Vacuum technicians need a short flexible coupling between a pump and a chamber or foreline. Rigid pipe passes pump vibration to the tool, and it strains the ports when the line is out of line or grows with heat. The coupling carries air, nitrogen and sometimes dilute process exhaust with traces of chlorides. It must not shed particles. The pipes on both sides are anchored to the frame. Fitters close the coupling by hand to slip in a centring ring.

The maker is a small lathe and welding shop. It has no face-grooving tool and no budget for forming dies.

| Need | Target or limit |
|---|---|
| Both ends | ISO 1609, ISO-K DN 100: 130 mm h11 outside, 12 mm thick; recess 102 mm H11, at least 4.5 mm deep; back groove for claws 115 to 125 mm across, 2 mm deep; rim groove of radius 1.5 mm, centred 5 mm from the face; face Ra 0.8 µm or finer |
| Room for claws behind each flange | 15 mm |
| Free length | 145 mm at most |
| Outside | 130 mm at most, so that a loose bolt ring slides over |
| Bore at the narrowest section | 90 mm at least |
| Mass | 1.5 kg at most |
| Movement, each alone | ±12 mm along, ±12° bend, ±2.5 mm sideways |
| Life under vacuum | 8,000 cycles |
| Force to close it 5 mm, vented | 100 N at most |
| Pressure | 10⁻⁷ mbar absolute to 0.4 bar over atmosphere |
| Helium leak | 10⁻⁸ mbar l/s at most |
| Bake-out | 120 °C |
| Volume | 1,000 a year, in lots of 100 |
| Cost to make | under €180 |

---

**What the vacuum does to a soft pipe**

The coupling must be soft along its axis, yet stand 1 bar from outside. With folds from about 101 to 127 mm, the mean diameter is 114 mm and the area 102 cm², so the air draws the ends together with about 1,030 N. At 0.4 bar over atmosphere the force reverses and is smaller.

Something must carry that thrust. Tie rods would do it and would also stop the travel, but they would have to stand outside the folds, where the bolt ring must pass. Three 8 mm steel rods 130 mm long also weigh 0.16 kg, and with nuts and lugs they take the 1.32 kg coupling over 1.5 kg. The pipes are anchored already, so I leave the thrust and the travel limits to the line. The buyer has still to confirm that the anchors take 1,030 N and keep the travel within those limits.

**Metal folds, formed from one wall**

A rubber sleeve is cheap and soft, but it outgasses and lets gas through, which works against 10⁻⁷ mbar. I choose thin stainless steel.

A stack of welded discs would be very flexible. Nine folds would need 18 discs and 17 seams between them, and every seam is a possible leak and costs time. One formed wall needs at most a single lengthwise seam, which serves the cost limit.

A full-length inner sleeve would smooth the flow. At 12° the free end of a 61 mm folded length moves about 6.4 mm off the sleeve's axis. The sleeve could then be only about 88 mm outside, so its bore falls below 90 mm. There is no sleeve, and nothing rubs on the vacuum side.

**Nine folds, 0.2 mm thick**

The wall is one ply of 316L, 0.2 mm thick. Its molybdenum resists pitting by chlorides, which matters most in the thinnest piece. The folds are 127 mm outside and 12.8 mm deep, at a pitch of 6.8 mm. Crests have an outer radius of 2 mm and roots 1.4 mm, which leaves 2.8 mm between neighbouring folds.

I estimate the axial rate at 12 N/mm, so closing 5 mm takes 60 N. The rate rises with the cube of thickness: a 0.3 mm wall gives about 40 N/mm and 200 N, twice the limit. It also rises as the folds get shallower: 9 mm deep folds give about 35 N/mm and fail too.

A thinner wall suffers under vacuum. Taken as a clamped strip over the full fold depth, the side wall sees 0.1 × 12.8² / (2 × 0.2²) = 205 MPa. At 0.15 mm this would be 364 MPa.

I design for 15 mm, 15° and 3 mm, each alone, to keep a margin over the brief:

- Along the axis, each pitch closes 15 / 9 = 1.7 mm, leaving 1.1 mm.
- In bending, the inner side closes 0.262 × 63.5 / 9 = 1.85 mm per pitch, leaving 0.95 mm.
- Sideways, the end folds close most: 6 × 3 / 61.2² × 63.5 × 6.8 = 2.1 mm, leaving 0.7 mm.

The length limit would admit two more folds, but each needs about 106 cm² more sheet and makes forming harder.

**Getting from 0.2 mm to a pipe flange**

The bellows ends in straight cuffs, 101.4 mm outside, which keep the welds away from the flexing roots. Welding a cuff directly to a 3.2 mm pipe wall would join thicknesses of 1 to 16, and the pipe would draw the heat away. A small weld ring goes between them. Its neck is 1.25 mm thick and backs the cuff; its web is 1 mm thick and takes the pipe.

The pipe is a 22 mm stub of standard 108 × 3.2 mm tube. Its end is bored to a 0.8 mm lip, which melts evenly with the ring's web. The lip's inner edge lies 1.85 mm outside the ring's bore, so the second weld stays clear of the first.

Flange, stub and ring could be one turned piece, saving four of the six welds. It would be 34.5 mm long, and 22.5 mm of that would be 130 mm bar cut down to 109.5 mm or less. Tube and two thin slices of bar waste less metal and lathe time, so cost decides for three pieces. They are 304L, whose low carbon suits welding and which costs less than 316L.

**Seams that face the vacuum**

All six seams between the pieces are made on the vacuum side without filler. The gaps behind them stay open to the air, so no gas is trapped and helium can reach any flaw. The bore steps from 102 mm in the flange to 101.6 mm in the stub, and from 105.2 mm at the lip to 101 mm in the cuff. Both TIG seams therefore face the mouth, where the torch can reach them.

The flange's recess is 6 mm deep to the stub's end, which leaves 1.5 mm for the bead above the standard's 4.5 mm.

**Making it without buying dies**

Flanges and rings are turned from slices of hollow bar in two chuckings. With no face-grooving tool, a 3 mm boring bar cuts the claw groove, so its floor corners have a 0.4 mm radius. It reaches the hub's side from beyond the centre with the spindle reversed, which needs a lathe with about 60 mm of cross travel past the axis. Stubs are sawn, faced and turned at both ends. The spigots are 106.8 mm across, small enough to clean up on undersize tube.

Hydroforming is the usual way to make such folds, but it needs dies. The shop itself could spin a disc into a sleeve in two annealed stages, then roll the folds on a split mandrel and part off the cuffs. This route is not proven, and the figures speak against it. The finished bellows has about 986 cm² of wall, equal to a 354 mm disc before any trim. Drawing that to 101.4 mm is a ratio of 3.5, while even three annealed stages are good for only about 2.7. Spinning also thins the wall by 15 to 30%, so a 0.2 mm blank would end at 0.14 to 0.17 mm, and I accept nothing under 0.17 mm. So the same shape must be bought hydroformed from seam-welded tube, from a bellows maker who already has dies to suit. That adds a lengthwise seam to the leak test, and the seam must be flush on the cuffs, which have only 0.05 mm of room all round in their rings. Hydroforming thins the wall too: the crests grow by a quarter in diameter, and unless the tube is fed in lengthwise they end at 0.16 mm. The maker must therefore confirm at least 0.17 mm there.

No other finished parts are bought. Clamps, centring rings and O-rings belong to the line.

**Order of assembly**

1. Slide a ring over each cuff until the cuff's edge is flush with the floor of the ring's socket.
2. Laser weld that edge, with an expanding copper chill pressing the cuff into the ring.
3. Seat each stub lip first and micro-TIG the lip, with the chill covering the cuff weld.
4. Seat the flanges in a jig that keeps their faces parallel, and TIG them from inside.
5. Clean, leak test, cap and bag.

**Check against the brief**

- **Flange ends:** met in the drawn sizes. The recess keeps 4.5 mm only if the bead stays within 1.5 mm. Roughness is to be measured.
- **Claw room:** met, 22.8 mm to the first fold and still over 20 mm when bent.
- **Length and outside:** met, 128 mm free and 130 mm at the flanges; the folds are 127 mm.
- **Bore:** met, 101 mm.
- **Mass:** met, 1.32 kg.
- **Movement:** the folds stay apart at all three limits. The strain is to be tested.
- **Life:** to be tested. My estimate at the worst movement, 3 mm sideways, is about 13,000 cycles.
- **Closing force:** to be tested; estimated 60 N.
- **Vibration:** not shown; the natural frequencies of the folds must be worked out and kept clear of the pump's speed.
- **Particles:** nothing rubs inside, but shedding has to be measured after cleaning and cycling.
- **Pressure:** to be tested both ways. The 205 MPa, or 283 MPa where the wall is down to 0.17 mm, is above the 170 MPa minimum yield of annealed 316L. The folds are not annealed after forming and should be harder. The maker must state their yield; if it isn't above 283 MPa, the wall or the fold depth must change.
- **Leak rate:** to be tested on every piece.
- **Bake-out:** not shown. The coupling is all stainless steel, with no seals of its own, but the folds carry the vacuum while hot, when 316L yields sooner. Their stress must be checked against the yield at 120 °C.
- **Volume:** not met by spinning in the shop; it depends on a bellows maker who can supply lots of 100.
- **Cost:** not costed. Stock tube, short bar slices and a single ply serve it, but the bought bellows may use up much of the €180 and has to be priced first.

Three limits go to the user. Nothing on the coupling stops overtravel, it must not be twisted, and damp chlorides can still pit the thin wall, and crack it when hot, so lines that carry them must be kept dry, and purged with dry nitrogen before they stand or are baked. The buyer hasn't agreed to these limits yet; if the lines can't be kept dry, the folds need a more resistant alloy.

The model below still describes the bellows as spun, with an even 0.2 mm wall; the bought one, with its flush lengthwise seam and thinner crests, isn't in it yet. The coupling can't be released until a bellows maker has confirmed the fold shape, the wall at the crests, the yield and the price.

design.py (build123d, millimetres) builds the pieces and their assembly, and ends with product, the parts list, where each made piece names the folder of its shop programs. Its other words: bodies: what moves as one, the first standing still; joins: how the copies of a body hold; joints: a tree, each at 0 in the pose drawn; holds_by: the pair that keeps a setting, or hand, or load; flexible: thin and springy; springs: their two ends; order: each copy with the way it comes from, and how far; show: about six seconds of the product at work; stands: false if it is held, hung or bolted down; mounted: what a wall, door or bench holds; flexes: a piece that bends as the hinge; part_of: the larger machine; yearly: how many are made in a year; spec: the ratings, loads, sizes and flows of such a product; turn: leaves its place by turning.

FILE: design.py
"""Flexible vacuum bellows, DN 100, with an ISO-K (ISO-LF) flange at each end."""
import math

from build123d import *


END_STEEL = "stainless steel 304L"
BELLOWS_STEEL = "stainless steel 316L"
LENGTH = 128  # sealing face to sealing face, free
OVERPRESSURE = 0.5  # bar
EDGE_BREAK = 0.3
SOCKET_D = 107  # in flange and weld ring; under the tube's low limit of 107.2, so that the spigots clean up
SOCKET_PLAY = 0.2  # on the diameter
TRAVEL = 15  # each way along the axis
BEND = 15  # degrees each way, not together with TRAVEL

# Flange: ISO 1609, ISO-K 100; sealing face turned to Ra 0.8 or finer
FLANGE_D = 130  # h11
FLANGE_T = 12
RECESS_D = 102  # H11, takes the lip of the centring ring
RECESS_DEPTH = 6  # to the stub's end; the weld's bead leaves the standard's 4.5 free
WIRE_GROOVE_R = 1.5  # takes the wire of a rotatable bolt flange
WIRE_GROOVE_Z = 5
CLAW_GROOVE_ID = 115
CLAW_GROOVE_OD = 125
CLAW_GROOVE_DEPTH = 2
CLAW_GROOVE_R = 0.4
HUB_CHAMFER = 1

# Stub: ISO 1609 tube 108 x 3.2; the bore steps down from flange to stub and from stub to ring, so that both seams face the mouth
TUBE_D = 108
TUBE_WALL = 3.2
STUB_L = 22
RING_SPIGOT_L = 3
FLANGE_SPIGOT_L = 6.3  # longer than the socket is deep, so that the end seats
SPIGOT_LEAD = 0.15
WELD_LIP = 0.8  # wall at the ring's end: it melts with the ring's web, and the bead stays clear of the cuff
LIP_TAPER = 15  # degrees, from the lip to the tube's bore

# Weld ring
RIM_D = 109.5
RIM_L = 2.5
RIM_LAP = 1.5  # over the stub's spigot
NECK_D = 104
RING_L = 8
RING_BORE = 101.5
CUFF_PLAY = 0.1  # on the diameter
MOUTH_R = 0.9  # leads the cuff in and backs the end root

# Bellows
BELLOWS_OD = 127
CONVOLUTIONS = 9
PITCH = 6.8
CREST_R = 2  # outside
PLY = 0.2  # thin enough for over 10,000 cycles of the full travel, bend or offset under vacuum (EJMA)

SPIGOT_D = SOCKET_D - SOCKET_PLAY
LIP_BORE = SPIGOT_D - 2 * WELD_LIP
LIP_SLOPE = math.tan(math.radians(LIP_TAPER))
CUFF_D = RING_BORE - CUFF_PLAY
BELLOWS_ID = CUFF_D - 2 * PLY
ROOT_R = PITCH / 2 - CREST_R
BELLOWS_Z = RECESS_DEPTH + STUB_L  # each cuff runs through its ring, as far as the stub's end
BELLOWS_L = LENGTH - 2 * BELLOWS_Z
CUFF_L = (BELLOWS_L - CONVOLUTIONS * PITCH) / 2
RING_Z = BELLOWS_Z - RIM_LAP
AXIS_Z = FLANGE_D / 2


def circle_edge(piece, d, z):
    """The round edge of that diameter at that height."""
    return [e for e in piece.edges().filter_by(GeomType.CIRCLE)
            if abs(2 * e.radius - d) < 0.01 and abs(e.arc_center.Z - z) < 0.01]


def make_flange():
    """The sealing face lies at z = 0."""
    floor = FLANGE_T - CLAW_GROOVE_DEPTH
    with BuildPart() as flange:
        with BuildSketch():
            Circle(FLANGE_D / 2)
            Circle(RECESS_D / 2, mode=Mode.SUBTRACT)
        extrude(amount=FLANGE_T)
        with BuildSketch(Plane.XY.offset(RECESS_DEPTH)):  # socket for the stub
            Circle(SOCKET_D / 2)
        extrude(amount=FLANGE_T, mode=Mode.SUBTRACT)
        with BuildSketch(Plane.XY.offset(floor)):  # claw groove
            Circle(CLAW_GROOVE_OD / 2)
            Circle(CLAW_GROOVE_ID / 2, mode=Mode.SUBTRACT)
        extrude(amount=CLAW_GROOVE_DEPTH, mode=Mode.SUBTRACT)
        with Locations((0, 0, WIRE_GROOVE_Z)):
            Torus(FLANGE_D / 2, WIRE_GROOVE_R, mode=Mode.SUBTRACT)
        for d in (CLAW_GROOVE_ID, CLAW_GROOVE_OD):
            fillet(circle_edge(flange, d, floor), CLAW_GROOVE_R)
        chamfer(circle_edge(flange, CLAW_GROOVE_ID, FLANGE_T), HUB_CHAMFER)
        for d, z in ((FLANGE_D, 0), (RECESS_D, 0), (FLANGE_D, FLANGE_T), (CLAW_GROOVE_OD, FLANGE_T), (SOCKET_D, FLANGE_T)):
            chamfer(circle_edge(flange, d, z), EDGE_BREAK)
        for side in (-1, 1):  # lips of the wire groove
            chamfer(circle_edge(flange, FLANGE_D, WIRE_GROOVE_Z + side * WIRE_GROOVE_R), EDGE_BREAK)
    return flange.part


def make_stub():
    """The flange's end lies at z = 0."""
    with BuildPart() as stub:
        with BuildSketch():
            Circle(TUBE_D / 2)
            Circle(TUBE_D / 2 - TUBE_WALL, mode=Mode.SUBTRACT)
        extrude(amount=STUB_L)
        for z, length in ((0, FLANGE_SPIGOT_L), (STUB_L, -RING_SPIGOT_L)):
            with BuildSketch(Plane.XY.offset(z)):  # spigot, turned true for its socket
                Circle(TUBE_D / 2)
                Circle(SPIGOT_D / 2, mode=Mode.SUBTRACT)
            extrude(amount=length, mode=Mode.SUBTRACT)
            chamfer(circle_edge(stub, SPIGOT_D, z), SPIGOT_LEAD)
        with Locations((0, 0, STUB_L / 2)):  # weld lip
            Cone(LIP_BORE / 2 - STUB_L * LIP_SLOPE, LIP_BORE / 2, STUB_L, mode=Mode.SUBTRACT)
    return stub.part


def make_weld_ring():
    """The rim starts at z = 0 and laps over the stub; the neck backs the cuff over its whole length."""
    with BuildPart() as ring:
        with BuildSketch():
            Circle(RIM_D / 2)
        extrude(amount=RIM_L)
        with BuildSketch():
            Circle(NECK_D / 2)
        extrude(amount=RING_L)
        Hole(RING_BORE / 2)
        with BuildSketch():  # socket for the stub
            Circle(SOCKET_D / 2)
        extrude(amount=RIM_LAP, mode=Mode.SUBTRACT)
        fillet(circle_edge(ring, RING_BORE, RING_L), MOUTH_R)
        fillet(circle_edge(ring, NECK_D, RING_L), EDGE_BREAK)  # no sharp edge faces the thin ply
        for d, z in ((RIM_D, 0), (RIM_D, RIM_L), (SOCKET_D, 0)):
            chamfer(circle_edge(ring, d, z), EDGE_BREAK)
    return ring.part


def ply_line(depth):
    """The bellows' profile from cuff to cuff as (radius, z), at that depth under its outer face."""
    cuff = CUFF_D / 2 - depth
    root, root_r = CUFF_D / 2 + ROOT_R, ROOT_R + depth
    crest, crest_r = BELLOWS_OD / 2 - CREST_R, CREST_R - depth
    with BuildLine(mode=Mode.PRIVATE) as profile:
        Line((cuff, 0), (cuff, CUFF_L))
        for n in range(CONVOLUTIONS):
            z = CUFF_L + (n + 0.5) * PITCH
            CenterArc((root, z - PITCH / 2), root_r, 180, -90)
            Line((root, z - crest_r), (crest, z - crest_r))
            CenterArc((crest, z), crest_r, -90, 180)
            Line((crest, z + crest_r), (root, z + crest_r))
            CenterArc((root, z + PITCH / 2), root_r, -90, -90)
        Line((cuff, BELLOWS_L - CUFF_L), (cuff, BELLOWS_L))
    return profile.wire()


def make_bellows():
    """One ply in round convolutions between two straight cuffs; a cuff's edge lies at z = 0."""
    outside, inside = ply_line(0), ply_line(PLY)
    with BuildPart() as bellows:
        with BuildSketch(Plane.XZ):
            with BuildLine():
                add([outside, inside])
                for end in (0, 1):
                    Line(outside @ end, inside @ end)
            make_face()
        revolve(axis=Axis.Z)  # spun, so it has no lengthwise seam
    return bellows.part


if __name__ == "__main__":
    flange, stub, weld_ring, bellows = make_flange(), make_stub(), make_weld_ring(), make_bellows()
    ends = [Location((-side * LENGTH / 2, 0, AXIS_Z), (0, side * 90, 0)) for side in (1, -1)]
    assembly = Compound(children=[
        *[end * flange for end in ends],  # Flange
        *[end * Pos(0, 0, RECESS_DEPTH) * stub for end in ends],  # Stub
        *[end * Pos(0, 0, RING_Z) * weld_ring for end in ends],  # Weld ring
        ends[0] * Pos(0, 0, BELLOWS_Z) * bellows,  # Bellows-1
    ])

FIXED_END = ["Flange-1", "Stub-1", "Weld ring-1", "Bellows-1"]
FREE_END = ["Flange-2", "Stub-2", "Weld ring-2"]

product = {
    "name": "Flexible vacuum bellows, ISO-K DN 100",
    "yearly": 1000,
    "part_of": "vacuum line",
    "stands": False,
    "mounted": ["Flange-1"],  # in use both flanges are claw-clamped, and the line carries 1030 N of vacuum thrust
    "pieces": {
        "Flange": {"folder": "flange", "material": END_STEEL, "finish": "stainless steel"},
        "Stub": {"folder": "stub", "material": END_STEEL, "finish": "stainless steel"},
        "Weld ring": {"folder": "weld_ring", "material": END_STEEL, "finish": "stainless steel"},
        "Bellows": {"folder": "bellows", "material": BELLOWS_STEEL, "finish": "stainless steel", "flexible": True},
    },
    "bodies": {"fixed end": FIXED_END, "free end": FREE_END},
    "joins": [  # all round on the vacuum side, without filler
        *[[f"Stub-{n}", f"Flange-{n}", "weld"] for n in (1, 2)],  # TIG
        *[[f"Stub-{n}", f"Weld ring-{n}", "weld"] for n in (1, 2)],  # micro-TIG at the weld lip, with a copper chill over the cuff
        *[["Bellows-1", f"Weld ring-{n}", "weld"] for n in (1, 2)],  # laser edge weld, the cuff held tight in its ring by an expanding chill
    ],
    # It has no guide or stop: the line moves the free end and ends its travel, and the convolutions spring back.
    "joints": [{"name": "flex", "type": "turn-slide", "on": "fixed end", "moves": "free end",
                "at": [0, 0, AXIS_Z], "axis": [1, 0, 0], "about": [0, 0, 1],
                "range": {"slide": [-TRAVEL, TRAVEL], "turn": [-BEND, BEND]}, "holds_by": "load", "flexes": "Bellows-1"}],
    "springs": [{"copy": "Bellows-1", "from": ["fixed end", [-BELLOWS_L / 2, 0, AXIS_Z + CUFF_D / 2]],
                 "to": ["free end", [BELLOWS_L / 2, 0, AXIS_Z + CUFF_D / 2]]}],
    "order": [
        {"put": ["Bellows-1"]},
        *[{"put": [f"{name}-{n}"], "from": [side, 0, 0], "travel": 20}
          for name in ("Weld ring", "Stub", "Flange") for n, side in ((1, -1), (2, 1))],
    ],
    "show": [
        {"move": {"flex.slide": -TRAVEL}, "seconds": 1},
        {"move": {"flex.slide": TRAVEL}, "seconds": 1.5},
        {"move": {"flex.slide": 0}, "seconds": 0.5},
        {"move": {"flex.turn": BEND}, "seconds": 1},
        {"move": {"flex.turn": -BEND}, "seconds": 1.5},
        {"move": {"flex.turn": 0}, "seconds": 0.5},
    ],
    "spec": {
        "size": [LENGTH, FLANGE_D, FLANGE_D],
        "mates": [["Flange-1", "ISO-K100 flange", [-LENGTH / 2, 0, AXIS_Z], [-1, 0, 0]],
                  ["Flange-2", "ISO-K100 flange", [LENGTH / 2, 0, AXIS_Z], [1, 0, 0]]],
        "vacuum": FIXED_END + FREE_END,
        "wetted": FIXED_END + FREE_END,
        "meets": ["air", "N2"],
        "mbar": 1e-8, "bar": OVERPRESSURE, "grams": 1320,
        "bake_c": 150,  # with FKM seals
        "range_c": [-196, 300],  # the metal alone
        "loads": [{"in": "Bellows-1", "bar": OVERPRESSURE}, {"in": "Bellows-1", "bar": -1}],
        "flows": [{"of": "air", "bar": OVERPRESSURE, "bore": 100,
                   "in": [(RECESS_DEPTH - LENGTH) / 2, 0, AXIS_Z], "out": [(LENGTH - RECESS_DEPTH) / 2, 0, AXIS_Z]}],
    },
}
